Hello,

We are a police tactical unit. Before officers enter a yard, a garage or a blocked street, we want to send in a small six-wheeled, radio-controlled reconnaissance rover with a camera that shows us what is there. We need 20 a year.

It travels across our vehicle's load bay, so it may be at most 750 mm long, 550 mm wide and 650 mm high with aerials up. One officer lifts it out: 13 kg at most, without payload. The top must carry 1 kg of extra equipment, fed from the rover's 12.8 V supply. One charge has to last 1.5 hours at an average of 60 W. Our chargers have a 5.5 x 2.1 mm barrel plug.

Outdoors it must go up and down a 150 mm kerb, take short ramps of 30 degrees, and keep 150 mm free under the hull. We would also like it to climb flights of stairs with 150 mm risers and 300 mm treads. 0.25 m/s is fast enough. In corridors it must turn round within an 800 mm circle.

Drivers will hit kerbs at full speed. Allow for 120 N rearward on one wheel, or 90 N upward. It works in rain, wet grass and road dirt.

If the radio link drops, or someone presses a stop button on the rover, the drives must cut out. It must then stay where it is, also on a ramp.

Regards

# The design

**1. What a 150 mm kerb asks of six wheels**

The length limit suggests wheels of about 150 mm, so the kerb is as high as the wheel. A wheel cannot roll over that. It must be pushed against the face and climb it by its own drive.

With four equally loaded wheels, the rear pair pushes with friction × half the weight, and the front pair lifts with friction × that push. This needs a friction of 1. Six driven wheels, with only one in front, do better. I estimate 19 N on the front wheel, 17 N on each side wheel and 26 N on the rear one. At a friction of 0.8 the other five push with 0.8 × 94 = 75 N, and the front wheel can lift 0.8 × 75 = 60 N. The rear wheel, with up to 60 N on it, leaves the others 53 N and can lift only 0.8 × 0.8 × 53 = 34 N.

**2. One wheel ahead, one behind, two on each side**

A classic rocker-bogie with three wheel pairs also climbs well. It needs a differential across the hull, and four steered corner wheels to turn on the spot without scrubbing. With single wheels at nose and tail, two steering units suffice, at the price of some scrub at the side wheels, and no differential has to cross the hull. The axles lie 260 mm ahead of the bogie pivots, 88 mm ahead and behind them, and 262 mm behind.

**3. A nose that rises higher than the kerb**

A single arm on the lower link's pivot would push the front wheel 47 mm forward as it rises, so against a kerb's face the whole rover would have to back off. I use a four-bar linkage with an upper link of 78 mm and a lower one of 93 mm, which lifts the wheel almost straight: 199 mm up and 97 mm down. Going down a 150 mm kerb, the wheel still hangs 150 - 97 = 53 mm above the road when the leading side wheels reach the edge, and lands as they roll off it.

Two model shock absorbers centre the nose. Each spring is compressed from 72 to 55.3 mm at ride height; at 2.6 N/mm that is 43 N. Because of the linkage, both together press the wheel down with only about 2 N. Rubber pads end the travel both ways.

**4. Side bogies that a kerb cannot tip**

On a beam pivoted at hull height, 145 mm above the axles, a 120 N push gives 17 N m, which digs the leading wheel in. A beam pivoted at axle height avoids that, but lies 75 mm above the road, where the kerb's edge catches it.

So each bogie is a parallelogram: two links, 36 mm apart, carry two upright legs. The wheels move as if pivoted at axle height, with the links up at the hull. Rubber sleeves stop the swing at 45°, or 62 mm up or down per wheel.

The 120 N push loads the lower link with 120 × 163 / 36 = 543 N. The leg is a 19 mm square aluminium channel. The tyre stands 60 mm outboard and twists it with 7.2 N m, about 67 MPa of shear. Half of that twist reaches each link as a couple on its two polymer bushes, 7 mm apart. The worse one carries 543 / 2 + 3600 / 7 = 786 N, or 22 MPa on 6 x 6 mm.

**5. Motors inside the wheels**

Motors in the hull would need chains down four swinging legs and two steered forks. Instead, every wheel holds the same 32 mm planetary gearmotor.

- Speed: 36 rpm × π × 0.15 m = 0.28 m/s.
- Need: I estimate up to 60 N on the rear wheel as it climbs a kerb; 60 × 0.075 = 4.5 N m.
- Available: 2.5 N m rated, 7 N m peak at the 3 A limit.
- Structure: the wheel turns on 40 and 35 mm bearings either side of the tyre's middle. The keyed flange floats on the shaft, so the gearhead carries torque only.

**6. Steering through 90° each way**

With both end wheels square to the hull, the rover turns on the spot. Each kingpin stands over its tyre's middle, so drive force has no lever on it. Turning a standing wheel takes friction × load × tread width / 4: 0.8 × 26 × 0.066 / 4 = 0.34 N m at the rear, and 0.79 N m with 60 N on it. The servo gives 0.8 rated and 2.4 peak. A 120 N blow at the tread's edge gives 4 N m, so a servo-saver disc yields first.

The fork has one leg, which leaves the wheel's outer face free for removal. The 12 mm stainless kingpin takes 120 × 86.5 mm = 10.4 N m at its cross hole, about 106 MPa.

**7. A hull that comes apart and keeps water out**

Flat 5052 plates, 1.5 and 2 mm thick, are screwed to 6061 frames and rails. A welded tub would need its distortion corrected and could not be opened from the sides. Deck and lid lie on one foam gasket. The battery sits in a tray between the bogie pivots, where its weight hardly loads the end wheels; the tray has a drain valve.

**8. Supply, stopping and leads**

A 12.8 V, 7.5 Ah lithium iron phosphate pack holds 96 Wh. The stop button and the radio watchdog both drop the motor relay, and six more relays short the motor windings as a brake. Releasing the button starts nothing until the operator resets a latch.

Each wheel's lead is moulded into its encoder and plugs in only at the board, so no connector sits at a wheel. Bogie leads follow the lower links. The front leads hang in a slack loop for steering.

**Making 20 a year**

- Plates, tray, fenders, guards: laser-cut 5052, bent where needed. No tooling.
- Frames: laser-cut 6061, then drilled and tapped. Rails: sawn bar.
- Legs, arms, forks, posts, steering blocks: milled 6061. A channel slot must be wide enough for an end mill.
- Links: cut from 15 mm plate and faced to 12, for 0.2 mm of float a side.
- Housings, hubs, flanges, caps: turned 6061. Rims: turned PA6. Stubs, pins, kingpins: turned 303.
- Payload boxes: printed PA12, open below.
- Bought: gearmotors, servos, shocks, tyres, bearings, bushes, seals, battery, radios, camera.

**Assembly and service**

1. Fit bearings and seals in the hubs, and bushes in the links and steering blocks.
2. Build six drives, two steering heads, the nose and the bogies.
3. Screw frames and lower rails to the floor, then add plates, posts and upper rails.
4. Fit the rear head, the nose and its shocks, then the bogies and fenders.
5. Fit the board, route the leads, then add tray, battery and strap.
6. Fit wheels, gasket, deck and lid.

A wheel comes off with four screws, the battery through the deck. A new gearmotor means opening the hull to route its lead.

**Check against the brief**

- Size: met. 672 mm long (about 685 with the nose fully raised), 498 wide (at most 550 with the brakes), 554 high.
- Mass: to be weighed. The estimated wheel loads add up to 113 N, or 11.5 kg: above my 10 kg budget, below the limit of 13. The brakes come on top.
- Payload of 1 kg: met. The deck can bear it over the bogie pivots, where four M3 clinch nuts, 80 x 60 mm apart, hold it. At five times its weight each carries 5 × 9.8 / 4 = 12 N, of the few hundred that such a nut holds in aluminium sheet. The nuts are closed below, as open ones would let rain in above the battery. The camera looks past them with its lens 19 mm above the deck, so taller equipment hides part of its view to the left, from about 10° off its axis.
- 12.8 V for the payload: met. Four deck connectors feed the junction box of camera and transmitter and leave extra equipment no free outlet, so there is a fifth, with a cap and its own 2 A fuse. That is what the pack can spare: 25 A, less 21 for drives and steering, 1 for camera and transmitter and 1 for the logic. The brakes' current is not in this sum yet: it must come out of these 2 A or out of the drives' share.
- 1.5 h at 60 W: to be tested. A new pack gives 96 / 60 = 1.6 h on paper; a cold or aged one may fall short, and then a larger pack and tray are needed.
- Charger plug: met, with a 5.5 x 2.1 mm jack in the tail. Do your chargers give the 14.6 V that this pack needs?
- Speed: met, 0.28 m/s.
- Kerb of 150 mm: missed at a friction of 0.8, where the rear wheel fails. It depends on the grip between tyres and kerb: softer tyres with cleats that hook its edge must climb it in a test, wet too, where rubber alone falls short of the √(60 / 53) = 1.06 needed. They must keep to 150 mm diameter, as the forks clear them by only 3 mm, and they scrub and steer harder.
- Ramp of 30°: to be tested. With up to 56 N on the rear wheel, its drive needs 56 × tan 30° × 0.075 = 2.4 N m, almost its rating.
- Stairs: missed. The rear wheel runs 350 mm behind the leading side wheels and the steps are 335 mm apart along the slope, so they meet risers together. If the rear wheel bears 60 N as at the kerb, and the leading side pair 17 N, the other 36 N must lift 77 N. That takes a friction of √(77 / 36) = 1.5, more than the kerb tyres can promise. Can you do without stairs?
- Hull clearance: met by the hull itself, 169 mm at the drain valve. The leads under it hang to about 155 mm, which leaves little for sag: to be tested. Ahead of the hull, the front lead loop hangs to about 110 mm and can snag; it must be re-routed above 150 mm. How it then keeps enough slack for 90° of steering each way is to be worked out.
- Turning circle: to be tested. The geometry gives about 680 mm, without the end wheels' brakes, but the side wheels scrub.
- Wheel blows: to be tested. With the side wheels 26 mm further out, the leg's shear rises to 67 × 86 / 60 = 96 MPa. With 36 MPa of bending that makes √(36² + 3 × 96²) = 170 MPa, where 6061-T6 yields at about 275. The kingpin's 106 MPa compares with about 200 for 303. Still to be worked out: the 90 N upward, the nose linkage, and the bushes' permitted pressure.
- Rain: to be tested. The front servo's hood is open at both ends, so both servos are waterproof ones.
- Drives cut on link loss or stop: to be tested.
- Holding on a ramp: missed. There is no holding brake, and on steep ramps the rover may creep at up to 3 cm/s. Each gearmotor needs a spring-applied brake that closes as the motor relay drops; its size and current are to be worked out. To keep the brakes from under the hull, the side wheels must move outboard, by at most the 26 mm a side that the width limit leaves.
- Down kerbs and ramps: not shown. On steep descents it kneels on its nose, as the springs press the front wheel down with 14 N at most. Stiffer springs or other shock mounts must hold it up; they are to be worked out.

**A rover that still creeps downhill**

The model that follows does not yet have the brakes, side wheels set further out, kerb tyres, re-routed front leads and a firmer nose. It is not released without them.

design.py (build123d, millimetres) builds the pieces and their assembly, and ends with product, the parts list, where each made piece names the folder of its shop programs. Its other words: bodies: what moves as one, the first standing still; joins: how the copies of a body hold; joints: a tree, each at 0 in the pose drawn; stops: copies that meet at the end of a range; loops: pins that close a linkage; rolls: how it runs on the floor; springs: their two ends; cables: drawn only; order: each copy with the way it comes from, and how far; show: about six seconds of the product at work; along: threaded on before the wire is fixed; carries: the load of its use; yearly: how many are made in a year; spec: the ratings, loads, sizes and flows of such a product; drives: what moves each axis; tools: tool points with their payload. Part 1 of 3:

FILE: design.py
"""Six-wheeled reconnaissance rover: a sprung, steered front wheel on a four-bar nose
a parallelogram bogie on each side, a steered rear wheel, and a gearmotor in every hub.
The nose points to -y, so the rover's right side is -x."""
import math

from build123d import *


# Stance
TYRE_D, TYRE_W, TYRE_CROWN, TREAD_Z = 150, 80, 5, 33
AXLE_Z = TYRE_D / 2
FRONT_Y, REAR_Y = -260, 262
FRONT_STEER = -11
WHEEL_OFFSET = 60  # middle of a leg to the middle of its tyre

# Metric holes: clearance, tap drill, pitch
CLEAR = {3: 3.4, 4: 4.5, 5: 5.5, 6: 6.6}
CORE = {3: 2.5, 4: 3.3, 5: 4.2}
PITCH = {3: 0.5, 4: 0.7, 5: 0.8}
SINK_D = 6.9  # ISO 10642 M3 head
CLINCH_HOLE = 4.2
LEAD_IN = 0.3
SLEEVE, SLEEVE_GRIP, SLEEVE_SEAT = (4.5, 6, 10), 3, 3.6  # a light spring pin as a shear sleeve round an M4 screw: bore, outside, length
HUB_GRIP, JOURNAL_PLAY = 0.02, 0.02  # a ball bearing is tight in its hub (N7) and slides on its journal (g6)
BUSH_PLAY, END_FLOAT = 0.04, 0.1  # a shaft in a plain bush (f7)

# Body
BODY_X, NOSE_Y, TAIL_Y, BELLY_Z, WALL_H = 135, -74, 302, 187, 64
SKIN_T, SHEET_T, FRAME_T, RAIL = 2, 1.5, 6, 8
INNER_X, FLOOR_Z, TOP_Z = BODY_X - SKIN_T, BELLY_Z + SHEET_T, BELLY_Z + WALL_H
COVER_Z = TOP_Z + SHEET_T  # underside of deck and lid
DECK_Z = LID_Z = COVER_Z + SHEET_T
FRAME_YS = [NOSE_Y + SKIN_T + FRAME_T / 2, (NOSE_Y + TAIL_Y) / 2, TAIL_Y - SKIN_T - FRAME_T / 2]
FRAME_WINDOW_X, FRAME_BORDER, FRAME_SCREW_X, FRAME_THREAD = 88, 8, 28, 7.5
BAY_YS = [(a + b) / 2 for a, b in zip(FRAME_YS, FRAME_YS[1:])]
RAIL_L, RAIL_X = FRAME_YS[1] - FRAME_YS[0] - FRAME_T - 0.4, INNER_X - RAIL / 2
RAIL_ZS = [FLOOR_Z + RAIL / 2, TOP_Z - RAIL / 2]
RAIL_SIDE_YS, RAIL_TOP_YS = [-46, 0, 46], [-69, -23, 23, 69]
SIDE_SCREWS = [(y, z) for z in RAIL_ZS for y in FRAME_YS + [bay + y for bay in BAY_YS for y in RAIL_SIDE_YS]]
SKIN_SCREW_X, SKIN_SCREW_Z = 48, 246.5
SKIN_SCREWS = [(s * x, z) for s in (-1, 1) for x, z in ((113, 241), (113, 200), (SKIN_SCREW_X, SKIN_SCREW_Z), (SKIN_SCREW_X, 193))]
SEAM_Y, SEAM_GAP = 104, 0.6
SEAM_BAR = (2 * (INNER_X - RAIL) - 0.4, 15, RAIL)  # lies under the seam, on the face of the middle frame
SEAM_BAR_Y, SEAM_SCREW_Y = FRAME_YS[1] - (FRAME_T + SEAM_BAR[1]) / 2, SEAM_Y - 4.5
COVER_SCREW_XS = [s * x for s in (-1, 1) for x in (FRAME_SCREW_X, 78)]
DECK_SCREWS, LID_SCREWS = ([(x, y) for y in ends for x in COVER_SCREW_XS] + [(s * RAIL_X, bay + y) for s in (-1, 1) for y in RAIL_TOP_YS]
                           for bay, ends in zip(BAY_YS, ((FRAME_YS[0], SEAM_SCREW_Y), FRAME_YS[1:])))
FLOOR_SCREWS = [(s * FRAME_SCREW_X, y) for y in FRAME_YS[:2] for s in (-1, 1)]
FLOOR_SCREWS += [(s * RAIL_X, bay + t * RAIL_TOP_YS[-1]) for bay in BAY_YS for s in (-1, 1) for t in (-1, 1)]
GASKET_T, LIMITER_D = 2.4, 6  # the foam is squeezed by 37%, down to spacers as thick as the deck

# Battery well
BATTERY, BATTERY_Y = (151, 94, 65), -13
TRAY_X, TRAY_L, TRAY_DEPTH, TRAY_FLANGE, BEND_R = 80.5, 104, 16, 17.5, 1.5
TRAY_SCREW_X, TRAY_SCREW_YS = 92, [-40, 40]
WELL_GAP, WELL_PAD, BEAD = 2, (60, 5, 10), 1.5  # foam pads keep the pack off the floor's edge; a bead of sealant closes the tray
WELL_Z, BATTERY_REST, BATTERY_REST_X = BELLY_Z - TRAY_DEPTH + SHEET_T, (10, 80, 2), 50  # two rubber strips keep the pack out of the wet
DRAIN_D, DRAIN_RING_R, DRAIN_VALVE_D = 3, 5, 16  # an umbrella valve under four holes lets water out of the well, and none in
BATTERY_Z = WELL_Z + BATTERY_REST[2]
STRAP_W, STRAP_X, STRAP_FOOT = 24, 80, 20
BATTERY_PAD, PAD_SQUEEZE = (130, 20, 3), 1
STRAP_H = BATTERY_Z + BATTERY[2] + BATTERY_PAD[2] - PAD_SQUEEZE + SHEET_T - FLOOR_Z

# Electrics
BOARD, BOARD_Y, BOARD_RISE = (222, 94, 1.6), 168, 8
BOARD_HOLES = [(x, y) for x in (-105, 0, 105) for y in (-42, 42)]
BOARD_Z = BELLY_Z + BOARD_RISE
MOTOR_SOCKETS = [(x, -39) for x in (-59, -94, 46, 81, -24, 11)]  # in the order of the wheels
SOCKETS = {"battery": (-76, 38), "charger": (-60, 39), "switch": (-48, 39), "stop": (-36, 39), "payload": (-18, 39), "rear servo": (14, 39),
           "front servo": (28, 39), "tilt": (44, 39), "GPS": (61, 39), "receiver": (78, 39), "outlet": (26, -39)}
GROMMET_HOLE, LID_WAY_D, LID_WAY_RISE = 16, 6, 5  # the floor's holes pass a motor lead's plug; the lid's grommets stand above any puddle
LEAD_D, TWIN_D, TWIN_XS, WIRE_D = 4, 3.5, (2, -2), 2
GROMMETS = [(s * 112, y) for s in (-1, 1) for y in (26, -26)] + [(s * 112, -50) for s in (-1, 1)] + [(-52, 258)]
RECEIVER, RECEIVER_AT, TILT, TILT_AT = (32, 48, 16), (104, 256), (30, 30, 12), (0, 75)
STOP_AT, JACK_AT = (55, 220), (-55, 220)  # on the tail
ANTENNAS, ANTENNA_L = [(-110, 282), (110, 282)], 300
DECK_PLUGS = [(s * 116, y) for s in (-1, 1) for y in (38, 56)]
POWER_AT, PAYLOAD_NUTS = (26, 72), [(x, y) for x in (-40, 40) for y in (-30, 30)]  # outlet and fixings for extra equipment, over the bogie pivots
SWITCH_AT, GPS_AT, GPS = (90, 56), (-68, 45), (28, 28, 4)

# Payload boxes: width, depth, height and middle
CAMERA_BOX, CAMERA_AT, LENS_Z, LENS_D = (40, 46, 36), (-73, 186), 19, 24
CAMERA_PORTS = [(-12, 6, 4), (-4, 17, 2)]  # a service hole in the right wall, and the anchor of its plug's tether: place along it, height, diameter
PLUG_BARB = 0.5  # the rubber plug springs out behind the wall
RADIO_BOX, RADIO_AT = (74, 40, 38), (-21, 245)
JUNCTION_BOX, JUNCTION_AT = (130, 58, 18), (24, 187)
TOWER, TOWER_AT = (24, 18, 47), (29, 18)
BOX_WALL, BOSS_D, BOSS_H, BOSS_PILOT = 2, 7, 10, 2.2
PLUG, PLUG_XS, PLUG_Z, PLUG_OUT = (16, 22, 10), [-21, 24], 28, 16
PLUG_FLANGE, PLUG_GASKET_T, PLUG_GASKET_FREE = (19, 1.5, 13), 1, 1.25  # the plug's catches squeeze its gasket by a fifth
ENTRY, ENTRY_AT, ENTRY_Z = (24, 32, 33), (8, -11), 26  # the four outside cables enter sideways, through sealing sleeves
ENTRY_WAYS, ENTRY_HOLE = [(-1, 0), (1, -9), (1, 0), (1, 9)], 6  # side and place along it
TRANSMITTER, TERMINALS, TERMINALS_AT = (50, 24, 22), (66, 14, 10), (17, -11)
TERMINALS_RISE, WEEP, WEEP_XS = 3, (4, 1.5), (-50, 50)  # the terminals stand above two weep notches in the junction box's rear wall

# Channel members and their pivots
BAR, SLOT_FLOOR, SLOT_R, CAP_FLOOR = 19, -7.5, 3.25, -4.5
LINK_W, LINK_H, LINK_PLATE, LINK_FLOAT = 12, 14, 15, 0.2  # links are faced on both sides from thicker plate, and float this much a side at every pivot
PIN_D, PIN_HEAD, PIN_KEY = 6, (9, 1.5), 3
PIVOT_BUSH = (PIN_D, 7, 6, 11, 0.5)  # bore, outside, length, flange and its thickness; two in each eye
SLOT_W = LINK_W + 2 * (PIVOT_BUSH[4] + LINK_FLOAT)
STOP_R, STOP_T, STOP_BORE, STOP_PIN_D, SPRING_PIN_L = 5.7, 12.5, 4.6, 5, 18  # a rubber sleeve that fills the slot, stretched over a spring pin
STOP_REACH = STOP_R + LINK_H / 2

# Bogies
LEG_X, LEG_Y, PIVOT_ZS = 149, 88, [202, 238]
LEG_TOP, LEG_SLOT, LEG_STOP_Z = 251, (124, 248.5), sum(PIVOT_ZS) / 2
BOGIE_SWING = math.degrees(math.acos(STOP_REACH / ((PIVOT_ZS[1] - PIVOT_ZS[0]) / 2)))
LINK_BOSS_D, LINK_BUSH = 21, (10, 12, 7, 18, 1)
STUB_COLLAR_D, STUB_COLLAR_L = 17, LEG_X - LINK_W / 2 - LINK_BUSH[4] - LINK_FLOAT - BODY_X
STUB_JOURNAL_L, STUB_WASHER = LINK_W + 2 * (LINK_BUSH[4] + LINK_FLOAT), (5.3, 15, 1.2)  # the washer seats on the stub, not on the bushes
BLOCK, BLOCK_SCREWS = (32, RAIL_ZS[1] - RAIL_ZS[0] - RAIL - 0.5, 12), [(y, z) for y in (-11, 11) for z in (-9, 9)]
BLOCK_Z = sum(RAIL_ZS) / 2
FENDER_Y, FENDER_SCREW_Y, FENDER_RISE = (-84, 100), 46, 12  # the legs' top corners swing under its first facet
FENDER_FACETS, FENDER_SKIRT = [(14, 0), (9, 25), (9, 50)], (8, 17)  # (width, slope); the skirt at its ends and middle
FENDER_IN, FENDER_CORNER = -7, 3

# Nose linkage, as (forward, height)
ARM_X = 96.5
UPPER_PIVOT, LOWER_PIVOT = Vector(88, 261), Vector(100, 207)
# The wheel rises 199 and drops 97, so it is down a kerb, or nearly, before the leading bogie wheels leave the edge.
UPPER_L, UPPER_SLOPE, UPPER_RANGE = 78, 31, (-39, 147)
ARM_SPAN, ARM_LEAN, ARM_L, ARM_TOP, ARM_SLOT = 66, 28, 120, 10.5, (-84, 8.7)
ARM_TIE_Z = -89.5  # below the lower link's sweep
BOW_Y, BOW_Z, BOW_R = 24, ARM_TIE_Z + 4, 20  # the leads turn into the tie on the arm's inboard face, where no link closes on them
LOWER_BELLY, LOWER_NOTCH_R = (60, -9), 9
UPPER_LUG, LUG_R, LOWER_LUG = (54, 8), 5.5, (66, -8)
POST_BOTTOM, POST_BACK, POST_SCREW_ZS, POST_LUG_R = 190, UPPER_PIVOT.X + NOSE_Y, [214, 238], 8
POST_DOWEL, POST_DOWEL_ZS = (3, 12), [196, 245]
SHOCK_X, EYE_W, STUD_D = 118, 7, 7
# The shocks are longest just below ride height, so they cannot top out, and they centre the nose: both springs press the wheel down with
# 2 N at ride height and 14 N at most, and carry the nose's 18 N just short of full droop. On the level the front wheel bears 19 N, each bogie
# wheel 17 N and the rigid rear wheel 26 N; the bogies keep their load up 35 degrees.
SPRING_D, SPRING_WIRE, SPRING_COILS, SPRING_FREE, SPRING_TOP, SPRING_SEAT = 17, 1.8, 10, 72, 15, 8
SHOCK_OPEN, SHOCK_STROKE, SHOCK_BODY_L, SHOCK_GUIDE, PISTON_T = 80, 20, 49, 7.5, 2.5  # a stock model shock; the linkage uses 62.2 to 78.5

# Yoke and steering heads, from the kingpin's axis at the underside of the shelf
SHELF_Z, YOKE_T, YOKE_R, YOKE_NOSE = 172, 10, 15, 22
YOKE_BEND = 90 - ARM_LEAN
YOKE_ROOT, YOKE_WING = (31, 60), [(76, 0), (87, 11), (87, 38), (80, 38), (60, 28), (38, 0)]
YOKE_SCREW_VS, YOKE_THREAD, YOKE_WASHER = [16, 30], 11.5, (4.3, 9, 1.6)
HEAD_W, HEAD_Y, HEAD_T, HEAD_BOSS_D = 28, (-18, 38), 8, 25
HEAD_BUSH = (12, 14, 9, 20, 1)
HEAD_SCREWS = [(s * x, y) for s in (-1, 1) for x, y in ((10, -13), (9, 14))]
HOOD_T, HOOD_H, HOOD_SCREW_YS, HOOD_THREAD = 3, 65, [-8, 24], 4
SERVO_POSTS, SERVO_RISE = [(x, y) for x in (-5, 5) for y in (-14, 34)], 25  # standard servo, 48 x 10 holes
HEAD_TOP, HEAD_BOSS_R = YOKE_T + HEAD_T, HEAD_BOSS_D / 2 - 0.05
COUPLING_Z, COUPLING_D, COUPLING_H = HEAD_TOP + HEAD_BUSH[4] + END_FLOAT, 22, 8
HORN_SCREW_R, HORN_THREAD, DRIVE_SLOT = 7, 6, (5.6, 3.2)  # 25T disc, 4 x M3 on a 14 circle; two screw heads lie in the coupling's slot
KINGPIN_TOP_D, KINGPIN_FLAT, KINGPIN_FLAT_L, KINGPIN_COLLAR = 8, 3.3, 5, 17
FORK_TOP, FORK_DEPTH, FORK_CORNER, FORK_INSIDE, FORK_BLEND, FORK_SEAT_L = -2, 17, 12, 3, 2, 20
SUPPORT_W, SUPPORT_Y, SUPPORT_POCKET = 68, (REAR_Y - TAIL_Y + SKIN_T, 48), (44, 62, 4)
SUPPORT_H, SUPPORT_WAIST, SUPPORT_LUG = BELLY_Z - SHELF_Z, 52, 12
SUPPORT_SCREW_YS = [REAR_Y - FRAME_YS[2], 42]
CROSS_BAR_Y, CROSS_BAR_H, CROSS_BAR_XS, CROSS_BAR_THREAD = REAR_Y - SUPPORT_SCREW_YS[1], 16, (FRAME_SCREW_X, 116), 10

# Wheel drive: z runs outward along the axle from the middle of the tyre, y is up
STUD_ROWS, STUD_PITCH, STUD = 64, 7.4, (3.6, 4.8, 2.2)
RIM_R, RIM_Z, RIM_WALL, RIM_WEB, RIM_LIP = 43, 28, 2.5, 3, 2
CAP_D, CAP_T, CAP_SCREW_R, CAP_SEAT = 42, 8, 16, 4
HOUSING_R, HOUSING_END, HOUSING_SEAT = 30, -57, 28
MOTOR_FACE, MOTOR_SCREW_R, MOTOR_PILOT_D, SHAFT_D = 14, 13, 20, 8  # 32 mm gearhead, 4 x M3 on a 26 circle
GEARHEAD, MOTOR, ENCODER = (32, 38), (37, 32), (24, 6)  # diameter and length
OUTLET, OUTLET_R, OUTLET_Z, OUTLET_TURN = (6, 9, 8), 19, -61, 45  # the lead is moulded in, and leaves past the leg's corner
MOTOR_END = MOTOR_FACE - GEARHEAD[1] - MOTOR[1]
KEY, KEY_Z, KEY_SEAT, KEYWAY = (3, 3, 12), 20.4, 1.8, 1.4  # the gearhead's own key, with its depths in shaft and hub
INNER_BEARING, INNER_BEARING_Z = (40, 52, 7), -16  # 6808
OUTER_BEARING, OUTER_BEARING_Z = (35, 47, 7), 9.4  # 6807
SEAL, SEAL_Z = (45, 52, 4), -21.2
# The large bearing takes the wheel's inward thrust on shoulders, the small one its outward thrust on two snap rings.
RING_T, RING_B, RING_GROOVE, AXLE_GROOVE_R, HUB_GROOVE_R = 1.5, 2.3, 1.6, 33.9 / 2, 48.2 / 2  # SW 35 and SB 47
AXLE_GROOVE_Z, HUB_GROOVE_Z = OUTER_BEARING_Z + OUTER_BEARING[2], OUTER_BEARING_Z - RING_GROOVE
AXLE_END, HUB_MOUTH, HUB_END, HUB_FACE, HUB_BOSS_D, BOSS_END = 19.5, -21.5, 21.5, RIM_Z - RIM_WEB, 16, 33
FLANGE_R, FLANGE_SCREW_R, FLANGE_THREAD = 31, 26.5, 7.5
INNER_JOURNAL_R, OUTER_JOURNAL_R = ((sizes[0] - JOURNAL_PLAY) / 2 for sizes in (INNER_BEARING, OUTER_BEARING))
INNER_SEAT_R, OUTER_SEAT_R = ((sizes[1] - HUB_GRIP) / 2 for sizes in (INNER_BEARING, OUTER_BEARING))
HOUSING_OUTSIDE = [(29.5, HOUSING_END), (HOUSING_R, -56.5), (HOUSING_R, -24.5), (29.5, -24), (22.5, -24), (22.5, -17), (22, INNER_BEARING_Z),
                   (INNER_JOURNAL_R, INNER_BEARING_Z), (INNER_JOURNAL_R, -8.5), (19.2, -7), (19.2, OUTER_BEARING_Z), (OUTER_JOURNAL_R, OUTER_BEARING_Z),
                   (OUTER_JOURNAL_R, AXLE_END - 0.5), (17, AXLE_END)]
POCKET_R, POCKET_TOP, POCKET_Z = 27, 23, -27  # the motor's room is flat above, under the foot's threads
HOUSING_INSIDE = [(MOTOR_PILOT_D / 2, AXLE_END), (MOTOR_PILOT_D / 2, MOTOR_FACE), (16.25, MOTOR_FACE), (16.25, -22.5), (19.25, -23.5), (19.25, POCKET_Z),
                  (POCKET_TOP - 0.5, POCKET_Z), (POCKET_TOP - 0.5, HOUSING_END)]
MOTOR_SEAL_T, MOTOR_SEAL_Z, MOTOR_SEAL_GRIP = 4, -55, 0.3
HUB_OUTSIDE = [(28, HUB_MOUTH), (28, -6), (26, -6), (26, 10.5), (29.5, 10.5), (29.5, HUB_END)]
HUB_INSIDE = [(OUTER_SEAT_R + LEAD_IN, HUB_END), (OUTER_SEAT_R, HUB_END - LEAD_IN), (OUTER_SEAT_R, 6), (24, 5), (24, -9),
              (INNER_SEAT_R, -9), (INNER_SEAT_R, SEAL_Z), (26.3, HUB_MOUTH)]
FLANGE_BACK, SPIGOT_R = AXLE_END + 0.5, OUTER_SEAT_R - 0.025
FLANGE_OUTSIDE = [(SPIGOT_R - LEAD_IN, FLANGE_BACK), (SPIGOT_R, FLANGE_BACK + LEAD_IN), (SPIGOT_R, HUB_END), (FLANGE_R, HUB_END), (FLANGE_R, HUB_FACE - 0.5), (FLANGE_R - 0.5, HUB_FACE),
                  (7.95, HUB_FACE), (7.95, BOSS_END - 0.5), (7.45, BOSS_END)]
FOOT_H, FOOT_Z = 14, (BAR / 2 - WHEEL_OFFSET, -31)
FOOT_SCREW_ZS, LEG_SCREW_X, LEG_SCREW_Y = [-44, -35.5], 5.5, HOUSING_SEAT + FOOT_H / 2
GUARD_T, GUARD_R, GUARD_BEND, GUARD_FOLD = 2.5, 3, 25, -2
GUARD_UPPER = [(28, GUARD_FOLD), (28, 2), (21, 17), (BAR / 2 + 1, 28), (BAR / 2 + 1, 43)]
GUARD_SKID = [(7, GUARD_FOLD - 27.5), (28, GUARD_FOLD - 2), (28, GUARD_FOLD)]  # a knock drives its tip onto the housing's rim
TIE_W, TIE_T, TIE_LOOP = 3.5, 1, 5.5


# Geometry helpers
def sin(angle):
    return math.sin(math.radians(angle))


def cos(angle):
    return math.cos(math.radians(angle))


def polar(radius, angle):
    return Vector(radius * cos(angle), radius * sin(angle))


def ring_of(radius, count=4, start=45):
    return [tuple(polar(radius, start + 360 * k / count))[:2] for k in range(count)]


def at(point, way=(0, 0, 1), across=None):
    """A place whose z axis points along way."""
    return Location(Plane(origin=point, x_dir=across, z_dir=way))


def outline(points, plane=Plane.XY):
    """A closed outline; a third number rounds that corner."""
    with BuildSketch(plane) as sketch:
        Polygon(*[p[:2] for p in points], align=None)
        for p in points:
            if len(p) > 2:
                fillet(sketch.vertices().sort_by_distance((p[0], p[1], 0))[0], p[2])
    return sketch.sketch


def both_sides(half):
    """An outline that is symmetric about its y axis."""
    return half + [(-p[0], *p[1:]) for p in reversed(half)]


def strip(points, thickness, radius, plane=Plane.XY):
    """The section of a bent sheet that lies to the left of the line through points."""
    line = [Vector(p) for p in points]
    ways = [(b - a).normalized() for a, b in zip(line, line[1:])]
    near, far = [], []
    for point, before, after in zip(line, ways[:1] + ways, ways + ways[-1:]):
        mitre = (before + after).rotate(Axis.Z, 90) * (thickness / (1 + before.dot(after)))
        turn = before.cross(after).Z
        radii = [(), ()] if abs(turn) < 1e-9 else [(radius + thickness,), (radius,)][:: 1 if turn > 0 else -1]
        near.append((point.X, point.Y, *radii[0]))
        far.append((point.X + mitre.X, point.Y + mitre.Y, *radii[1]))
    return outline(near + far[::-1], plane)


def holes(points, diameter, way=(0, 0, 1), depth=TAIL_Y):
    with Locations(*[at(p, way) for p in points]):
        Hole(diameter / 2, depth)


def tapped(points, size, way, depth):
    """Blind threads, drilled three pitches deeper."""
    holes(points, size, way, depth)
    holes(points, CORE[size], way, depth + 3 * PITCH[size])


def countersunk(points, way, depth=None):
    with Locations(*[at(p, way) for p in points]):
        CounterSinkHole(CLEAR[3] / 2, SINK_D / 2, depth, counter_sink_angle=90)


def turned(points, mode=Mode.ADD):
    revolve(outline(points, Plane.XZ), Axis.Z, mode=mode)


def tube(bore, outside, z0, z1, mode=Mode.ADD):
    turned([(bore / 2, z0), (outside / 2, z0), (outside / 2, z1), (bore / 2, z1)], mode)


UP = (Align.CENTER, Align.CENTER, Align.MIN)


# The nose four-bar
def linkage(slope):
    """Arm's top pivot, arm's lower pivot, lower link's slope and arm's lean, at a slope of the upper link."""
    top = UPPER_PIVOT + polar(UPPER_L, slope)
    reach = top - LOWER_PIVOT
    opening = math.acos((reach.length**2 + LOWER_L**2 - ARM_SPAN**2) / (2 * reach.length * LOWER_L))
    lower = math.degrees(math.atan2(reach.Y, reach.X) - opening)
    knee = LOWER_PIVOT + polar(LOWER_L, lower)
    return top, knee, lower, math.degrees(math.atan2(knee.X - top.X, top.Y - knee.Y))


LOWER_L = (UPPER_PIVOT + polar(UPPER_L, UPPER_SLOPE) + polar(ARM_SPAN, ARM_LEAN - 90) - LOWER_PIVOT).length
ARM_PIVOT, ARM_KNEE, LOWER_SLOPE, _ = linkage(UPPER_SLOPE)
DROOP, BUMP = linkage(UPPER_RANGE[0]), linkage(UPPER_RANGE[1])
SHOCK_TOP = UPPER_PIVOT + Vector(UPPER_LUG).rotate(Axis.Z, UPPER_SLOPE)
SHOCK_FOOT = LOWER_PIVOT + Vector(LOWER_LUG).rotate(Axis.Z, LOWER_SLOPE)
SHOCK_L = (SHOCK_TOP - SHOCK_FOOT).length
SHOCK_TRAVEL = (SHOCK_OPEN - SHOCK_STROKE - SHOCK_L, SHOCK_OPEN - SHOCK_L)
SPRING_L = SHOCK_L - SPRING_TOP - SPRING_SEAT
LOWER_KINK = math.degrees(math.atan2(-LOWER_BELLY[1], LOWER_L - LOWER_BELLY[0]))
# At full droop the lower link lies flat on a pad in the arm, and at full lift on a pad in the post.
DROOP_PAD_REACH, DROOP_PAD_TOP, DROOP_PAD_SLOPE = (10, 26), 42, DROOP[3] - DROOP[2] - LOWER_KINK  # from the knee pin
PAD_T, PAD_ZS, PAD_SLOPE = LINK_W, (18, 38), BUMP[2] + math.degrees(math.atan2(LOWER_BELLY[1], LOWER_BELLY[0]))  # below the upper link's sweep
# The wings of the yoke lie flush with the fronts of the arms.
YOKE_TANGENT = YOKE_R * math.tan(math.radians(YOKE_BEND / 2))
ARM_FRONT = ARM_PIVOT + polar(BAR / 2, ARM_LEAN)
YOKE_CORNER = (ARM_FRONT.Y - SHELF_Z - YOKE_T) / cos(ARM_LEAN)
YOKE_FOLD_Y = -FRONT_Y - ARM_FRONT.X - YOKE_CORNER * sin(ARM_LEAN) - YOKE_TANGENT
ARM_SCREWS = [(YOKE_T / 2 - BAR / 2, v + YOKE_TANGENT - YOKE_CORNER) for v in YOKE_SCREW_VS]
WING = Plane((0, YOKE_FOLD_Y + YOKE_R * sin(YOKE_BEND), YOKE_T + YOKE_R * (1 - cos(YOKE_BEND))), (1, 0, 0), (0, -sin(YOKE_BEND), cos(YOKE_BEND)))


# Body
def make_side_plate():
    with BuildPart() as part:
        with Locations(((NOSE_Y + TAIL_Y) / 2, WALL_H / 2)):
            Box(TAIL_Y - NOSE_Y, WALL_H, SKIN_T, align=UP)
        holes([(y, z - BELLY_Z) for y, z in SIDE_SCREWS], CLEAR[3])
        holes([(y, z + BLOCK_Z - BELLY_Z) for y, z in BLOCK_SCREWS], CLEAR[3])
        holes([(0, z - BELLY_Z) for z in PIVOT_ZS], LINK_BUSH[0] + 0.2)
    return part.part


def end_plate(cutouts):
    with BuildPart() as part:
        with Locations((0, WALL_H / 2)):
            Box(2 * INNER_X, WALL_H, SKIN_T, align=UP)
        for (x, z), diameter in [(p, CLEAR[3]) for p in SKIN_SCREWS] + cutouts:
            holes([(x, z - BELLY_Z)], diameter)
    return part.part


def make_nose_plate():
    return end_plate([((s * ARM_X, z), CLEAR[size]) for s in (-1, 1) for size, zs in ((4, POST_SCREW_ZS), (POST_DOWEL[0], POST_DOWEL_ZS)) for z in zs])


def make_tail_plate():
    return end_plate([(STOP_AT, 16.2), (JACK_AT, 8.2)])


FRAME_H = TOP_Z - FLOOR_Z
FRAME_FACE_TAPS = [(x, z - FLOOR_Z) for x, z in SKIN_SCREWS]
FRAME_SIDE_TAPS = {s: [(s * INNER_X, z - FLOOR_Z, FRAME_T / 2) for z in RAIL_ZS] for s in (-1, 1)}
FRAME_EDGE_TAPS = {-1: [(s * FRAME_SCREW_X, 0, FRAME_T / 2) for s in (-1, 1)], 1: [(x, FRAME_H, FRAME_T / 2) for x in COVER_SCREW_XS]}
FRAME_DOWELS = [(s * ARM_X, z - FLOOR_Z) for s in (-1, 1) for z in POST_DOWEL_ZS]


def frame_blank():
    with BuildSketch() as sketch:
        with Locations((0, FRAME_H / 2)):
            Rectangle(2 * INNER_X, FRAME_H)
            RectangleRounded(2 * FRAME_WINDOW_X, FRAME_H - 2 * FRAME_BORDER, 6, mode=Mode.SUBTRACT)
        with Locations([(s * ARM_X, z - FLOOR_Z) for s in (-1, 1) for z in POST_SCREW_ZS]):
            Circle(CLEAR[4] / 2, mode=Mode.SUBTRACT)
        with Locations([(s * 116, FRAME_H / 2) for s in (-1, 1)]):
            RectangleRounded(22, 30, 5, mode=Mode.SUBTRACT)  # cable way
    return sketch.sketch


def make_cross_frame():
    with BuildPart() as part:
        extrude(frame_blank(), FRAME_T)
        holes(FRAME_FACE_TAPS, 3)
        holes(FRAME_DOWELS, POST_DOWEL[0])
        for s in (-1, 1):
            tapped(FRAME_SIDE_TAPS[s], 3, (s, 0, 0), FRAME_THREAD)
            holes(FRAME_EDGE_TAPS[s], 3, (0, s, 0), FRAME_BORDER + 1)
    return part.part


SEAM_BAR_TAPS = [(x, SEAM_SCREW_Y - SEAM_BAR_Y, 0) for x in COVER_SCREW_XS]
SEAM_BAR_HOLES = [(s * SKIN_SCREW_X, 0, SKIN_SCREW_Z - RAIL_ZS[1]) for s in (-1, 1)]


def make_seam_bar():
    with BuildPart() as part:
        Box(*SEAM_BAR)
        holes(SEAM_BAR_TAPS, 3)
        holes(SEAM_BAR_HOLES, CLEAR[3], (0, 1, 0))
    return part.part


CROSS_BAR_HALF = [(INNER_X - RAIL - 0.4, 0), (INNER_X - RAIL - 0.4, RAIL), (INNER_X - 0.4, RAIL), (INNER_X - 0.4, CROSS_BAR_H)]
CROSS_BAR_TAPS = [(s * x, 0, FRAME_T / 2) for x in CROSS_BAR_XS for s in (-1, 1)]


def make_cross_bar():
    """Hangs on the lower rails, and carries the front of the rear wheel's support."""
    with BuildPart() as part:
        extrude(outline(both_sides(CROSS_BAR_HALF)), FRAME_T)
        tapped(CROSS_BAR_TAPS, 3, (0, -1, 0), CROSS_BAR_THREAD)
    return part.part


def make_rail():
    with BuildPart() as part:
        Box(RAIL, RAIL_L, RAIL)
        holes([(0, y, 0) for y in RAIL_SIDE_YS], 3, (1, 0, 0))
        holes([(0, y, 0) for y in RAIL_TOP_YS], 3)
    return part.part


TRAY_SCREWS = [(s * TRAY_SCREW_X, BATTERY_Y + y) for y in TRAY_SCREW_YS for s in (-1, 1)]
SUPPORT_SCREWS = [(s * FRAME_SCREW_X, REAR_Y - y) for y in SUPPORT_SCREW_YS for s in (-1, 1)]
STRAP_STUDS, CROSS_BAR_SCREWS = [(s * TRAY_SCREW_X, BATTERY_Y) for s in (-1, 1)], [(s * CROSS_BAR_XS[1], CROSS_BAR_Y) for s in (-1, 1)]
STANDOFFS = [(x, BOARD_Y + y) for x, y in BOARD_HOLES]


def make_floor():
    with BuildPart() as part:
        with BuildSketch():
            with Locations((0, FRAME_YS[1])):
                Rectangle(2 * INNER_X, TAIL_Y - NOSE_Y - 2 * SKIN_T)
            with Locations((0, BATTERY_Y)):
                RectangleRounded(BATTERY[0] + 2 * WELL_GAP, BATTERY[1] + 2 * WELL_GAP, 4, mode=Mode.SUBTRACT)
            with Locations((0, REAR_Y - sum(HEAD_Y) / 2)):
                RectangleRounded(HEAD_W + 4, HEAD_Y[1] - HEAD_Y[0] + 4, 3, mode=Mode.SUBTRACT)
        extrude(amount=SHEET_T)
        holes(FLOOR_SCREWS + CROSS_BAR_SCREWS + SUPPORT_SCREWS, CLEAR[3])
        holes(TRAY_SCREWS + STANDOFFS, CLINCH_HOLE)
        holes(STRAP_STUDS, 3)
        holes(GROMMETS, GROMMET_HOLE)
    return part.part


def deck_sheet(y0, y1):
    with BuildSketch() as sketch:
        with Locations((0, (y0 + y1) / 2)):
            RectangleRounded(2 * BODY_X, y1 - y0, 1)
    return sketch.sketch


def make_deck():
    with BuildPart() as part:
        extrude(deck_sheet(NOSE_Y, SEAM_Y - SEAM_GAP), SHEET_T)
        holes(DECK_SCREWS, CLEAR[3])
        holes(DECK_PLUGS + [POWER_AT], 8.2)
        holes(PAYLOAD_NUTS, CLINCH_HOLE)
        holes([SWITCH_AT], 6.2)
        holes([GPS_AT], 10)
    return part.part


def boss_places(size):
    """Two bosses in opposite corners of a payload box."""
    return [(s * (size[0] - BOSS_D - 1) / 2, s * (size[1] - BOSS_D - 1) / 2) for s in (-1, 1)]


BOXES = [(CAMERA_BOX, CAMERA_AT), (RADIO_BOX, RADIO_AT), (JUNCTION_BOX, JUNCTION_AT)]
BOX_SCREWS = [(middle[0] + x, middle[1] + y) for size, middle in BOXES for x, y in boss_places(size)]
LID_WAYS = [(CAMERA_AT[0], CAMERA_AT[1] + 16), (RADIO_AT[0] + 30, RADIO_AT[1] - 8), (RADIO_AT[0] - 30, RADIO_AT[1] - 6)]


def make_lid():
    with BuildPart() as part:
        extrude(deck_sheet(SEAM_Y, TAIL_Y), SHEET_T)
        holes(LID_SCREWS + BOX_SCREWS, CLEAR[3])
        holes(ANTENNAS, 6.5)
        holes(LID_WAYS, LID_WAY_D)
    return part.part


def make_lid_gasket():
    """One frame under deck and lid, with a web under the seam between them."""
    bays = [(FRAME_YS[0] + FRAME_T, SEAM_SCREW_Y - FRAME_T), (FRAME_YS[1] + FRAME_T, FRAME_YS[2] - FRAME_T)]
    with BuildPart() as part:
        extrude(deck_sheet(NOSE_Y, TAIL_Y), GASKET_T)
        for y0, y1 in bays:
            extrude(outline(both_sides([(RAIL_X - 6, y0, 3), (RAIL_X - 6, y1, 3)])), GASKET_T, mode=Mode.SUBTRACT)
        holes(DECK_SCREWS + LID_SCREWS, LIMITER_D)
    return part.part


TRAY_ACROSS = both_sides([(-TRAY_X - TRAY_FLANGE, TRAY_DEPTH - SHEET_T), (-TRAY_X, TRAY_DEPTH - SHEET_T), (-TRAY_X, 0)])
TRAY_ALONG, TRAY_RELIEF = both_sides([(-TRAY_L / 2, TRAY_DEPTH), (-TRAY_L / 2, 0)]), SHEET_T + BEND_R + 0.5
DRAIN_HOLES = [(0, 0), *ring_of(DRAIN_RING_R)]
STRAP_LINE = both_sides([(-STRAP_X - STRAP_FOOT, 0), (SHEET_T - STRAP_X, 0), (SHEET_T - STRAP_X, STRAP_H - SHEET_T)])


def make_tray():
    """Side walls with flanges, and two plain end walls between them."""
    with BuildPart() as part:
        extrude(strip(TRAY_ACROSS, SHEET_T, BEND_R, Plane.XZ), TRAY_L / 2 - TRAY_RELIEF, both=True)
        extrude(strip(TRAY_ALONG, SHEET_T, BEND_R, Plane.YZ), TRAY_X - TRAY_RELIEF, both=True)
        holes([(x, y - BATTERY_Y) for x, y in TRAY_SCREWS], CLEAR[3])
        holes(DRAIN_HOLES, DRAIN_D)
    return part.part


def make_tray_seal():
    """Sealant in the tray's four corners, and in a bead round its top."""
    tray, inside = make_tray(), (2 * (TRAY_X - SHEET_T), TRAY_L - 2 * SHEET_T)
    corner = TRAY_RELIEF + BEAD
    with BuildPart() as part:
        Box(2 * TRAY_X, TRAY_L, TRAY_DEPTH, align=UP)
        fillet(part.edges().filter_by(Axis.Z) + part.edges().group_by(Axis.Z)[0], SHEET_T + BEND_R)
        Box(2 * (TRAY_X - corner), TRAY_L, TRAY_DEPTH, align=UP, mode=Mode.SUBTRACT)
        Box(2 * TRAY_X, TRAY_L - 2 * corner, TRAY_DEPTH, align=UP, mode=Mode.SUBTRACT)
        with Locations((0, 0, TRAY_DEPTH - BEAD)):
            Box(*inside, BEAD, align=UP)
            Box(inside[0] - 2 * BEAD, inside[1] - 2 * BEAD, BEAD, align=UP, mode=Mode.SUBTRACT)
        add(tray, mode=Mode.SUBTRACT)
    return part.part


def make_battery_strap():
    with BuildPart() as part:
        extrude(strip(STRAP_LINE, SHEET_T, BEND_R, Plane.XZ), STRAP_W / 2, both=True)
        holes([(s * TRAY_SCREW_X, 0) for s in (-1, 1)], CLEAR[3])
    return part.part


def make_controller_board():
    with BuildPart() as part:
        Box(*BOARD, align=UP)
        holes(BOARD_HOLES, 3.2)
    return part.part


# Bogies
def make_pivot_block():
    with BuildPart() as part:
        Box(*BLOCK, align=UP)
        holes([(0, z - BLOCK_Z) for z in PIVOT_ZS], 5)
        holes(BLOCK_SCREWS, 3)
    return part.part


STUB_R, STUB_L = (LINK_BUSH[0] - BUSH_PLAY) / 2, STUB_COLLAR_L + STUB_JOURNAL_L
STUB_OUTSIDE = [(STUB_R - LEAD_IN, 0.2 - SKIN_T), (STUB_R, 0.5 - SKIN_T), (STUB_R, 0), (STUB_COLLAR_D / 2, 0), (STUB_COLLAR_D / 2, STUB_COLLAR_L),
                (STUB_R + 0.4, STUB_COLLAR_L), (STUB_R, STUB_COLLAR_L + 0.4), (STUB_R, STUB_L - LEAD_IN), (STUB_R - LEAD_IN, STUB_L)]
STUB_BORE = 5.2


def make_pivot_stub():
    with BuildPart() as part:
        turned([(0, STUB_OUTSIDE[0][1]), *STUB_OUTSIDE, (0, STUB_OUTSIDE[-1][1])])
        holes([(0, 0)], STUB_BORE)
    return part.part


def bogie_link_outline():
    with BuildSketch() as sketch:
        SlotCenterToCenter(2 * LEG_Y, LINK_H)
        Circle(LINK_BOSS_D / 2)
        fillet([v for v in sketch.vertices() if abs(v.X) < LINK_BOSS_D / 2], 6)
    return sketch.sketch


FENDER_TAPS, FENDER_THREAD = [(s * FENDER_SCREW_Y, LINK_H / 2, LINK_W / 2) for s in (-1, 1)], 9.5


def make_bogie_link():
    with BuildPart() as part:
        extrude(bogie_link_outline(), LINK_W)
        holes([(0, 0)], LINK_BUSH[1])
        holes([(s * LEG_Y, 0) for s in (-1, 1)], PIVOT_BUSH[1])
        tapped(FENDER_TAPS, 3, (0, 1, 0), FENDER_THREAD)
    return part.part


def slot_outline(z0, z1, radius=SLOT_R, width=SLOT_W, floor=0):
    return outline(both_sides([(width / 2, z0, radius), (width / 2, z1, radius)]), Plane.XZ.offset(-floor))


def slot_lead_in(z0, z1, radius=SLOT_R, face=BAR / 2):
    loft([slot_outline(z0 - k, z1 + k, radius + k, SLOT_W + 2 * k, face - LEAD_IN + k) for k in (0, 2 * LEAD_IN)], ruled=True, mode=Mode.SUBTRACT)


def channel_slot(z0, z1, top):
    """The slot that takes the links, open to +y; it runs out at the top over all but its deepest 3 mm."""
    for floor, end in ((SLOT_FLOOR, z1), (CAP_FLOOR, top + 2 * SLOT_R)):
        extrude(slot_outline(z0, end, floor=floor), BAR, dir=(0, 1, 0), mode=Mode.SUBTRACT)
    slot_lead_in(z0, top + 2 * SLOT_R)


LEG_BOTTOM = AXLE_Z + HOUSING_SEAT
LEG_SCREWS = [(0, s * LEG_SCREW_X, LEG_SCREW_Y - HOUSING_SEAT) for s in (-1, 1)]


def make_leg():
    with BuildPart() as part:
        Box(BAR, BAR, LEG_TOP - LEG_BOTTOM, align=UP)
        channel_slot(LEG_SLOT[0] - LEG_BOTTOM, LEG_SLOT[1] - LEG_BOTTOM, LEG_TOP - LEG_BOTTOM)
        holes([(0, 0, z - LEG_BOTTOM) for z in PIVOT_ZS], PIN_D, (1, 0, 0))
        holes([(0, 0, LEG_STOP_Z - LEG_BOTTOM)], STOP_PIN_D, (1, 0, 0))
        holes(LEG_SCREWS, SLEEVE[1], (1, 0, 0))
    return part.part


PIN_R, PIN_L, PIN_THREAD = (PIN_D - BUSH_PLAY) / 2, BAR + 0.3, 10  # longer than a painted arm or an oversize bar, so the screw seats on the pin and pinches no cheek
PIN_OUTSIDE = [(PIN_HEAD[0] / 2, -PIN_HEAD[1]), (PIN_HEAD[0] / 2, 0), (PIN_R, 0), (PIN_R, PIN_L - 0.3), (PIN_R - 0.3, PIN_L)]


def make_pivot_pin():
    with BuildPart() as part:
        turned([(0, -PIN_HEAD[1]), *PIN_OUTSIDE, (0, PIN_L)])
        tapped([(0, 0, PIN_L)], 4, (0, 0, 1), PIN_THREAD)
        holes([(0, 0, -PIN_HEAD[1])], PIN_KEY, (0, 0, -1), 1.5 * PIN_KEY)
        with BuildSketch(Plane.XY.offset(-PIN_HEAD[1])):  # a key holds the pin while its screw is turned
            RegularPolygon(PIN_KEY / 2, 6, major_radius=False)
        extrude(amount=PIN_KEY, mode=Mode.SUBTRACT)
    return part.part


def make_travel_stop():
    with BuildPart() as part:
        with BuildSketch():
            Circle(STOP_R)
            Circle(STOP_BORE / 2, mode=Mode.SUBTRACT)
        extrude(amount=STOP_T)
    return part.part


def fender_line():
    """The underside of a fender across its length: flat top, two facets, skirt."""
    line = [Vector(FENDER_IN, 0)]
    for width, slope in FENDER_FACETS + [(FENDER_SKIRT[1], 90)]:
        line.append(line[-1] + polar(width, -slope))
    return [(p.X, p.Y) for p in line]


def make_left_fender():
    line = fender_line()
    (y0, y1), knee = FENDER_Y, line[-2][1]
    below = [(y0, knee - FENDER_SKIRT[0]), (0, knee - FENDER_SKIRT[1]), (y1, knee - FENDER_SKIRT[0]), (y1, 2 * line[-1][1]), (y0, 2 * line[-1][1])]
    with BuildPart() as part:
        extrude(strip(line, SHEET_T, BEND_R, Plane.XZ.offset(-y0)), y1 - y0, dir=(0, 1, 0))
        extrude(outline(below, Plane.YZ), 2 * line[-1][0], dir=(1, 0, 0), mode=Mode.SUBTRACT)
        across = [e for e in part.edges() if abs(e.length - SHEET_T) < 0.01 and abs(e.center().Y) > FENDER_SCREW_Y]
        fillet(ShapeList(across).sort_by(Axis.X)[:2] + ShapeList(across).sort_by(Axis.Z)[:2], FENDER_CORNER)
        holes([(0, s * FENDER_SCREW_Y) for s in (-1, 1)], CLEAR[3])
    return part.part


def make_right_fender():
    with BuildPart() as part:
        add(mirror(make_left_fender(), Plane.YZ, mode=Mode.PRIVATE))
    return part.part


# Nose linkage
POST_REACH, POST_SPAN = LOWER_PIVOT.X - UPPER_PIVOT.X, UPPER_PIVOT.Y - LOWER_PIVOT.Y
POST_PINS, POST_TOE = [(0, POST_REACH, 0), (0, 0, POST_SPAN)], POST_REACH + POST_LUG_R
POST_WEB_TOP = COVER_Z - LOWER_PIVOT.Y
POST_TAPS = [(0, -POST_BACK, z - LOWER_PIVOT.Y) for z in POST_SCREW_ZS]
POST_DOWELS = [(0, -POST_BACK, z - LOWER_PIVOT.Y) for z in POST_DOWEL_ZS]
POST_SIDE = [(-POST_BACK, POST_BOTTOM - LOWER_PIVOT.Y), (BAR / 2, POST_BOTTOM - LOWER_PIVOT.Y), (POST_TOE, -6, POST_LUG_R), (POST_TOE, 6, POST_LUG_R),
             (BAR / 2, LOWER_PIVOT.Y - POST_BOTTOM, POST_LUG_R), (BAR / 2, POST_SPAN + 7, 6), (-7, POST_SPAN + 7, 4), (-POST_BACK, POST_WEB_TOP - 2)]
POST_SHANK_Z = LOWER_PIVOT.Y - POST_BOTTOM + POST_LUG_R / 2
POST_SLOTS = [(SLOT_FLOOR, -BAR, POST_SPAN + BAR, 5.5), (-POST_BACK, POST_WEB_TOP, POST_SPAN + BAR, 5.5)]  # floor, from, to, corner


def make_post():
    with BuildPart() as part:
        extrude(outline(POST_SIDE, Plane.YZ), BAR / 2, both=True)
        for floor, z0, z1, radius in POST_SLOTS:
            extrude(slot_outline(z0, z1, radius, floor=floor), 2 * BAR, dir=(0, 1, 0), mode=Mode.SUBTRACT)
        slot_lead_in(*POST_SLOTS[0][1:], POST_TOE)
        slot_lead_in(POST_SHANK_Z, *POST_SLOTS[0][2:])
        holes(POST_PINS, PIN_D, (1, 0, 0))
        holes(POST_DOWELS, POST_DOWEL[0], (0, 1, 0))
        holes(POST_TAPS, 4, (0, 1, 0))
    return part.part


def make_bump_pad():
    face = [(POST_REACH + (z * cos(PAD_SLOPE) - LINK_H / 2) / sin(PAD_SLOPE), z) for z in PAD_ZS]
    with BuildPart() as part:
        extrude(outline([(SLOT_FLOOR, PAD_ZS[0]), *face, (SLOT_FLOOR, PAD_ZS[1])]), PAD_T)
    return part.part


def make_droop_pad():
    """A wedge that reaches up the arm's slot in the line of the link's push."""
    face = [tuple(Vector(reach, LINK_H / 2).rotate(Axis.Z, DROOP_PAD_SLOPE))[:2] for reach in DROOP_PAD_REACH]
    with BuildPart() as part:
        extrude(outline([(SLOT_FLOOR, face[0][1]), *face, (SLOT_FLOOR + 2, DROOP_PAD_TOP), (SLOT_FLOOR, DROOP_PAD_TOP)]), PAD_T)
    return part.part


def upper_link_outline():
    with BuildSketch() as sketch:
        with Locations((UPPER_L / 2, 0)):
            SlotCenterToCenter(UPPER_L, LINK_H)
        with Locations(UPPER_LUG):
            Circle(LUG_R)
        fillet([v for v in sketch.vertices() if abs(v.Y - LINK_H / 2) < 0.01 and 1 < v.X < UPPER_L - 1], 2.5)
    return sketch.sketch


def lower_link_outline():
    with BuildSketch() as sketch:
        with BuildLine():
            Polyline((0, 0), LOWER_BELLY, (LOWER_L, 0))
            offset(amount=LINK_H / 2)
        make_face()
        with Locations((UPPER_PIVOT - LOWER_PIVOT).rotate(Axis.Z, -BUMP[2])):  # clears the upper link at full lift
            Circle(LOWER_NOTCH_R, mode=Mode.SUBTRACT)
    return sketch.sketch


def nose_link(sketch, length, lug):
    with BuildPart() as part:
        extrude(sketch, LINK_W)
        holes([(0, 0), (length, 0)], PIVOT_BUSH[1])
        holes([lug], 4)
    return part.part


def make_upper_link():
    return nose_link(upper_link_outline(), UPPER_L, UPPER_LUG)


def make_lower_link():
    return nose_link(lower_link_outline(), LOWER_L, LOWER_LUG)


ARM_SIDE = [(-BAR / 2, -ARM_L), (BAR / 2, -ARM_L), (BAR / 2, ARM_TOP, 8), (-BAR / 2, ARM_TOP, 4)]


def make_arm():
    with BuildPart() as part:
        extrude(outline(ARM_SIDE, Plane.YZ), BAR / 2, both=True)
        channel_slot(*ARM_SLOT, ARM_TOP)
        holes([(0, 0, 0), (0, 0, -ARM_SPAN)], PIN_D, (1, 0, 0))
        holes([(0, y, z) for y, z in ARM_SCREWS], SLEEVE[1], (1, 0, 0))
    return part.part


STUD_COLLAR_L = SHOCK_X - EYE_W / 2 - 0.1 - ARM_X - LINK_W / 2
STUD_L, STUD_BORE = STUD_COLLAR_L + EYE_W + 0.2, 4.1
STUD_OUTSIDE = [(STUD_D / 2, 0), (STUD_D / 2, STUD_COLLAR_L), (PIN_R, STUD_COLLAR_L), (PIN_R, STUD_L - 0.3), (PIN_R - 0.3, STUD_L)]


def make_shock_stud():
    with BuildPart() as part:
        turned([(STUD_BORE / 2, 0), *STUD_OUTSIDE, (STUD_BORE / 2, STUD_L)])
    return part.part


def make_spring():
    with BuildPart() as part:
        tube(SPRING_D - 2 * SPRING_WIRE, SPRING_D, 0, SPRING_L)
    return part.part


YOKE_NOTCH_Y = YOKE_FOLD_Y - 1


def shelf_outline():
    inner, outer = YOKE_ROOT
    with BuildSketch() as sketch:
        with BuildLine():
            ThreePointArc((-outer, YOKE_FOLD_Y - 3), (0, -YOKE_NOSE), (outer, YOKE_FOLD_Y - 3))
            Polyline(both_sides([(outer, YOKE_FOLD_Y - 3), (outer, YOKE_FOLD_Y), (inner, YOKE_FOLD_Y), (inner - 1, YOKE_NOTCH_Y)]))
        make_face()
    return sketch.sketch


YOKE_TAPS = {s: [WING.from_local_coords((s * (ARM_X - BAR / 2), v, -YOKE_T / 2)) for v in YOKE_SCREW_VS] for s in (-1, 1)}

def make_yoke():
    """A shelf for the steering head, with two wings bent up to the arms."""
    fold = Axis((0, YOKE_FOLD_Y, YOKE_T + YOKE_R), (1, 0, 0))
    with BuildPart() as part:
        extrude(shelf_outline(), YOKE_T)
        for s in (-1, 1):
            sections = []
            for k in range(7):
                x0, x1 = (s * (a + (b - a) * k / 6) for a, b in zip(YOKE_ROOT, (YOKE_WING[-1][0], YOKE_WING[0][0])))
                section = outline([(x0, 0), (x1, 0), (x1, YOKE_T), (x0, YOKE_T)], Plane.XZ.offset(-YOKE_FOLD_Y))
                sections.append(section.rotate(fold, YOKE_BEND * k / 6))
            loft(sections)
            extrude(outline([(s * x, v) for x, v in YOKE_WING], WING), YOKE_T, dir=-WING.z_dir)
            tapped(YOKE_TAPS[s], 4, (s, 0, 0), YOKE_THREAD)
            holes(YOKE_TAPS[s], SLEEVE[1], (s, 0, 0), SLEEVE_SEAT)
        holes([(0, 0)], HEAD_BOSS_D)
        countersunk(HEAD_SCREWS, (0, 0, -1))
    return part.part


# Steering heads
HOOD_TAPS = {s: [(s * HEAD_W / 2, y, YOKE_T + HEAD_T / 2) for y in HOOD_SCREW_YS] for s in (-1, 1)}


def head_outline():
    return outline(both_sides([(HEAD_W / 2, y, 2) for y in HEAD_Y]))


def make_steering_block():
    with BuildPart() as part:
        extrude(head_outline().moved(Pos(0, 0, YOKE_T)), HEAD_T)
        turned([(0, 0), (HEAD_BOSS_R - LEAD_IN, 0), (HEAD_BOSS_R, LEAD_IN), (HEAD_BOSS_R, YOKE_T), (0, YOKE_T)])
        holes([(0, 0)], HEAD_BUSH[1])
        holes(HEAD_SCREWS + SERVO_POSTS, 3)
        for s in (-1, 1):
            tapped(HOOD_TAPS[s], 3, (s, 0, 0), HOOD_THREAD)
    return part.part


HOOD_SECTION = both_sides([(HEAD_W / 2, HOOD_H - HOOD_T), (HEAD_W / 2, 0), (HEAD_W / 2 + HOOD_T, 0), (HEAD_W / 2 + HOOD_T, HOOD_H)])


def make_servo_hood():
    with BuildPart() as part:
        extrude(outline(HOOD_SECTION, Plane.XZ.offset(-HEAD_Y[0])), HEAD_Y[1] - HEAD_Y[0], dir=(0, 1, 0))
        holes([(0, y, HEAD_T / 2) for y in HOOD_SCREW_YS], CLEAR[3], (1, 0, 0))
    return part.part


KINGPIN_R, KINGPIN_END, KINGPIN_TOP = (HEAD_BUSH[0] - BUSH_PLAY) / 2, FORK_TOP - FORK_DEPTH + 0.5, COUPLING_Z + COUPLING_H - 0.5
KINGPIN_OUTSIDE = [(KINGPIN_R - 0.5, KINGPIN_END), (KINGPIN_R, KINGPIN_END + 0.5), (KINGPIN_R, FORK_TOP), (KINGPIN_COLLAR / 2, FORK_TOP), (KINGPIN_COLLAR / 2, -HEAD_BUSH[4]),
                   (KINGPIN_R, -HEAD_BUSH[4]), (KINGPIN_R, COUPLING_Z - LEAD_IN), (KINGPIN_R - LEAD_IN, COUPLING_Z), (KINGPIN_TOP_D / 2 - 0.02, COUPLING_Z),
                   (KINGPIN_TOP_D / 2 - 0.02, KINGPIN_TOP - 0.5), (KINGPIN_TOP_D / 2 - 0.52, KINGPIN_TOP)]
CROSS_PIN_Z, COUPLING_SCREW_Z = FORK_TOP - FORK_DEPTH / 2, COUPLING_Z + COUPLING_H / 2


def make_kingpin():
    with BuildPart() as part:
        turned([(0, KINGPIN_END), *KINGPIN_OUTSIDE, (0, KINGPIN_TOP)])
        with Locations((0, -KINGPIN_FLAT, COUPLING_SCREW_Z)):
            Box(KINGPIN_TOP_D, 2, KINGPIN_FLAT_L, align=(Align.CENTER, Align.MAX, Align.CENTER), mode=Mode.SUBTRACT)
        holes([(0, 0, CROSS_PIN_Z)], 3, (0, 1, 0))
    return part.part


COUPLING_OUTSIDE = [(COUPLING_D / 2, COUPLING_H), (COUPLING_D / 2, 1), (COUPLING_D / 2 - 0.5, 0.5), (KINGPIN_COLLAR / 2, 0.5), (KINGPIN_COLLAR / 2, 0)][::-1]


def make_coupling():
    with BuildPart() as part:
        turned([(KINGPIN_TOP_D / 2, 0), *COUPLING_OUTSIDE, (KINGPIN_TOP_D / 2, COUPLING_H)])
        with Locations((0, 0, COUPLING_H - DRIVE_SLOT[1])):
            Box(2 * COUPLING_D, *DRIVE_SLOT, align=UP, mode=Mode.SUBTRACT)
        holes([(0, -COUPLING_D / 2, COUPLING_H / 2)], 4, (0, -1, 0), COUPLING_D / 2)
    return part.part


FORK_BOTTOM = LEG_BOTTOM - SHELF_Z
FORK_SCREWS = [(-WHEEL_OFFSET, y, FORK_BOTTOM + z) for _, y, z in LEG_SCREWS]
FORK_SIDE = [(BAR / 2, FORK_TOP), (-WHEEL_OFFSET - BAR / 2, FORK_TOP, FORK_CORNER), (-WHEEL_OFFSET - BAR / 2, FORK_BOTTOM), (BAR / 2 - WHEEL_OFFSET, FORK_BOTTOM),
             (BAR / 2 - WHEEL_OFFSET, FORK_TOP - FORK_DEPTH, FORK_INSIDE + 2.5), (BAR / 2, FORK_TOP - FORK_DEPTH, 2)]


def make_fork():
    with BuildPart() as part:
        extrude(outline(FORK_SIDE, Plane.XZ), BAR / 2, both=True)
        flanks = [edge for face in part.faces().filter_by(Axis.Y) for edge in face.edges()]
        fillet([edge for edge in flanks if edge.center().Z > FORK_TOP - FORK_DEPTH / 3 or edge.center().X < -WHEEL_OFFSET - BAR / 3], FORK_BLEND)
        with Locations((-WHEEL_OFFSET, 0, FORK_BOTTOM)):  # square where the guard seats
            Box(BAR, BAR, FORK_SEAT_L, align=UP)
        holes([(0, 0)], HEAD_BUSH[0])
        holes([(0, 0, CROSS_PIN_Z)], 3, (0, 1, 0))
        holes(FORK_SCREWS, SLEEVE[1], (1, 0, 0))
    return part.part


SUPPORT_HOLES = [(s * FRAME_SCREW_X, y) for y in SUPPORT_SCREW_YS for s in (-1, 1)]


def support_outline():
    """A lug for each screw, and a waist between them."""
    y0, y1, lug, waist = SUPPORT_Y[0] - SKIN_T, SUPPORT_Y[1], SUPPORT_W / 2, SUPPORT_WAIST / 2
    run = SUPPORT_LUG + lug - waist
    return outline(both_sides([(lug, y0, 4), (lug, y0 + SUPPORT_LUG, 4), (waist, y0 + run, 7), (waist, y1 - run, 7), (lug, y1 - SUPPORT_LUG, 4), (lug, y1, 4)]))


def support_pocket():
    with BuildSketch(Plane.XY.offset(YOKE_T)) as sketch:
        with Locations((0, sum(HEAD_Y) / 2)):
            RectangleRounded(*SUPPORT_POCKET)
    return sketch.sketch


def make_rear_support():
    with BuildPart() as part:
        extrude(support_outline(), SUPPORT_H)
        extrude(support_pocket(), SUPPORT_H, mode=Mode.SUBTRACT)
        holes([(0, 0)], HEAD_BOSS_D)
        countersunk(HEAD_SCREWS + SUPPORT_HOLES, (0, 0, -1))
    return part.part


# Wheel drives
def motor_pocket(more=0):
    """Round, with a flat roof."""
    with BuildSketch(Plane.XY.offset(HOUSING_END)) as sketch:
        Circle(POCKET_R + more)
        with Locations((0, POCKET_TOP + more)):
            Rectangle(2 * POCKET_R, POCKET_R, align=(Align.CENTER, Align.MIN), mode=Mode.SUBTRACT)
        fillet(sketch.vertices().group_by(Axis.Y)[-1], 10 + more)
    return sketch.sketch
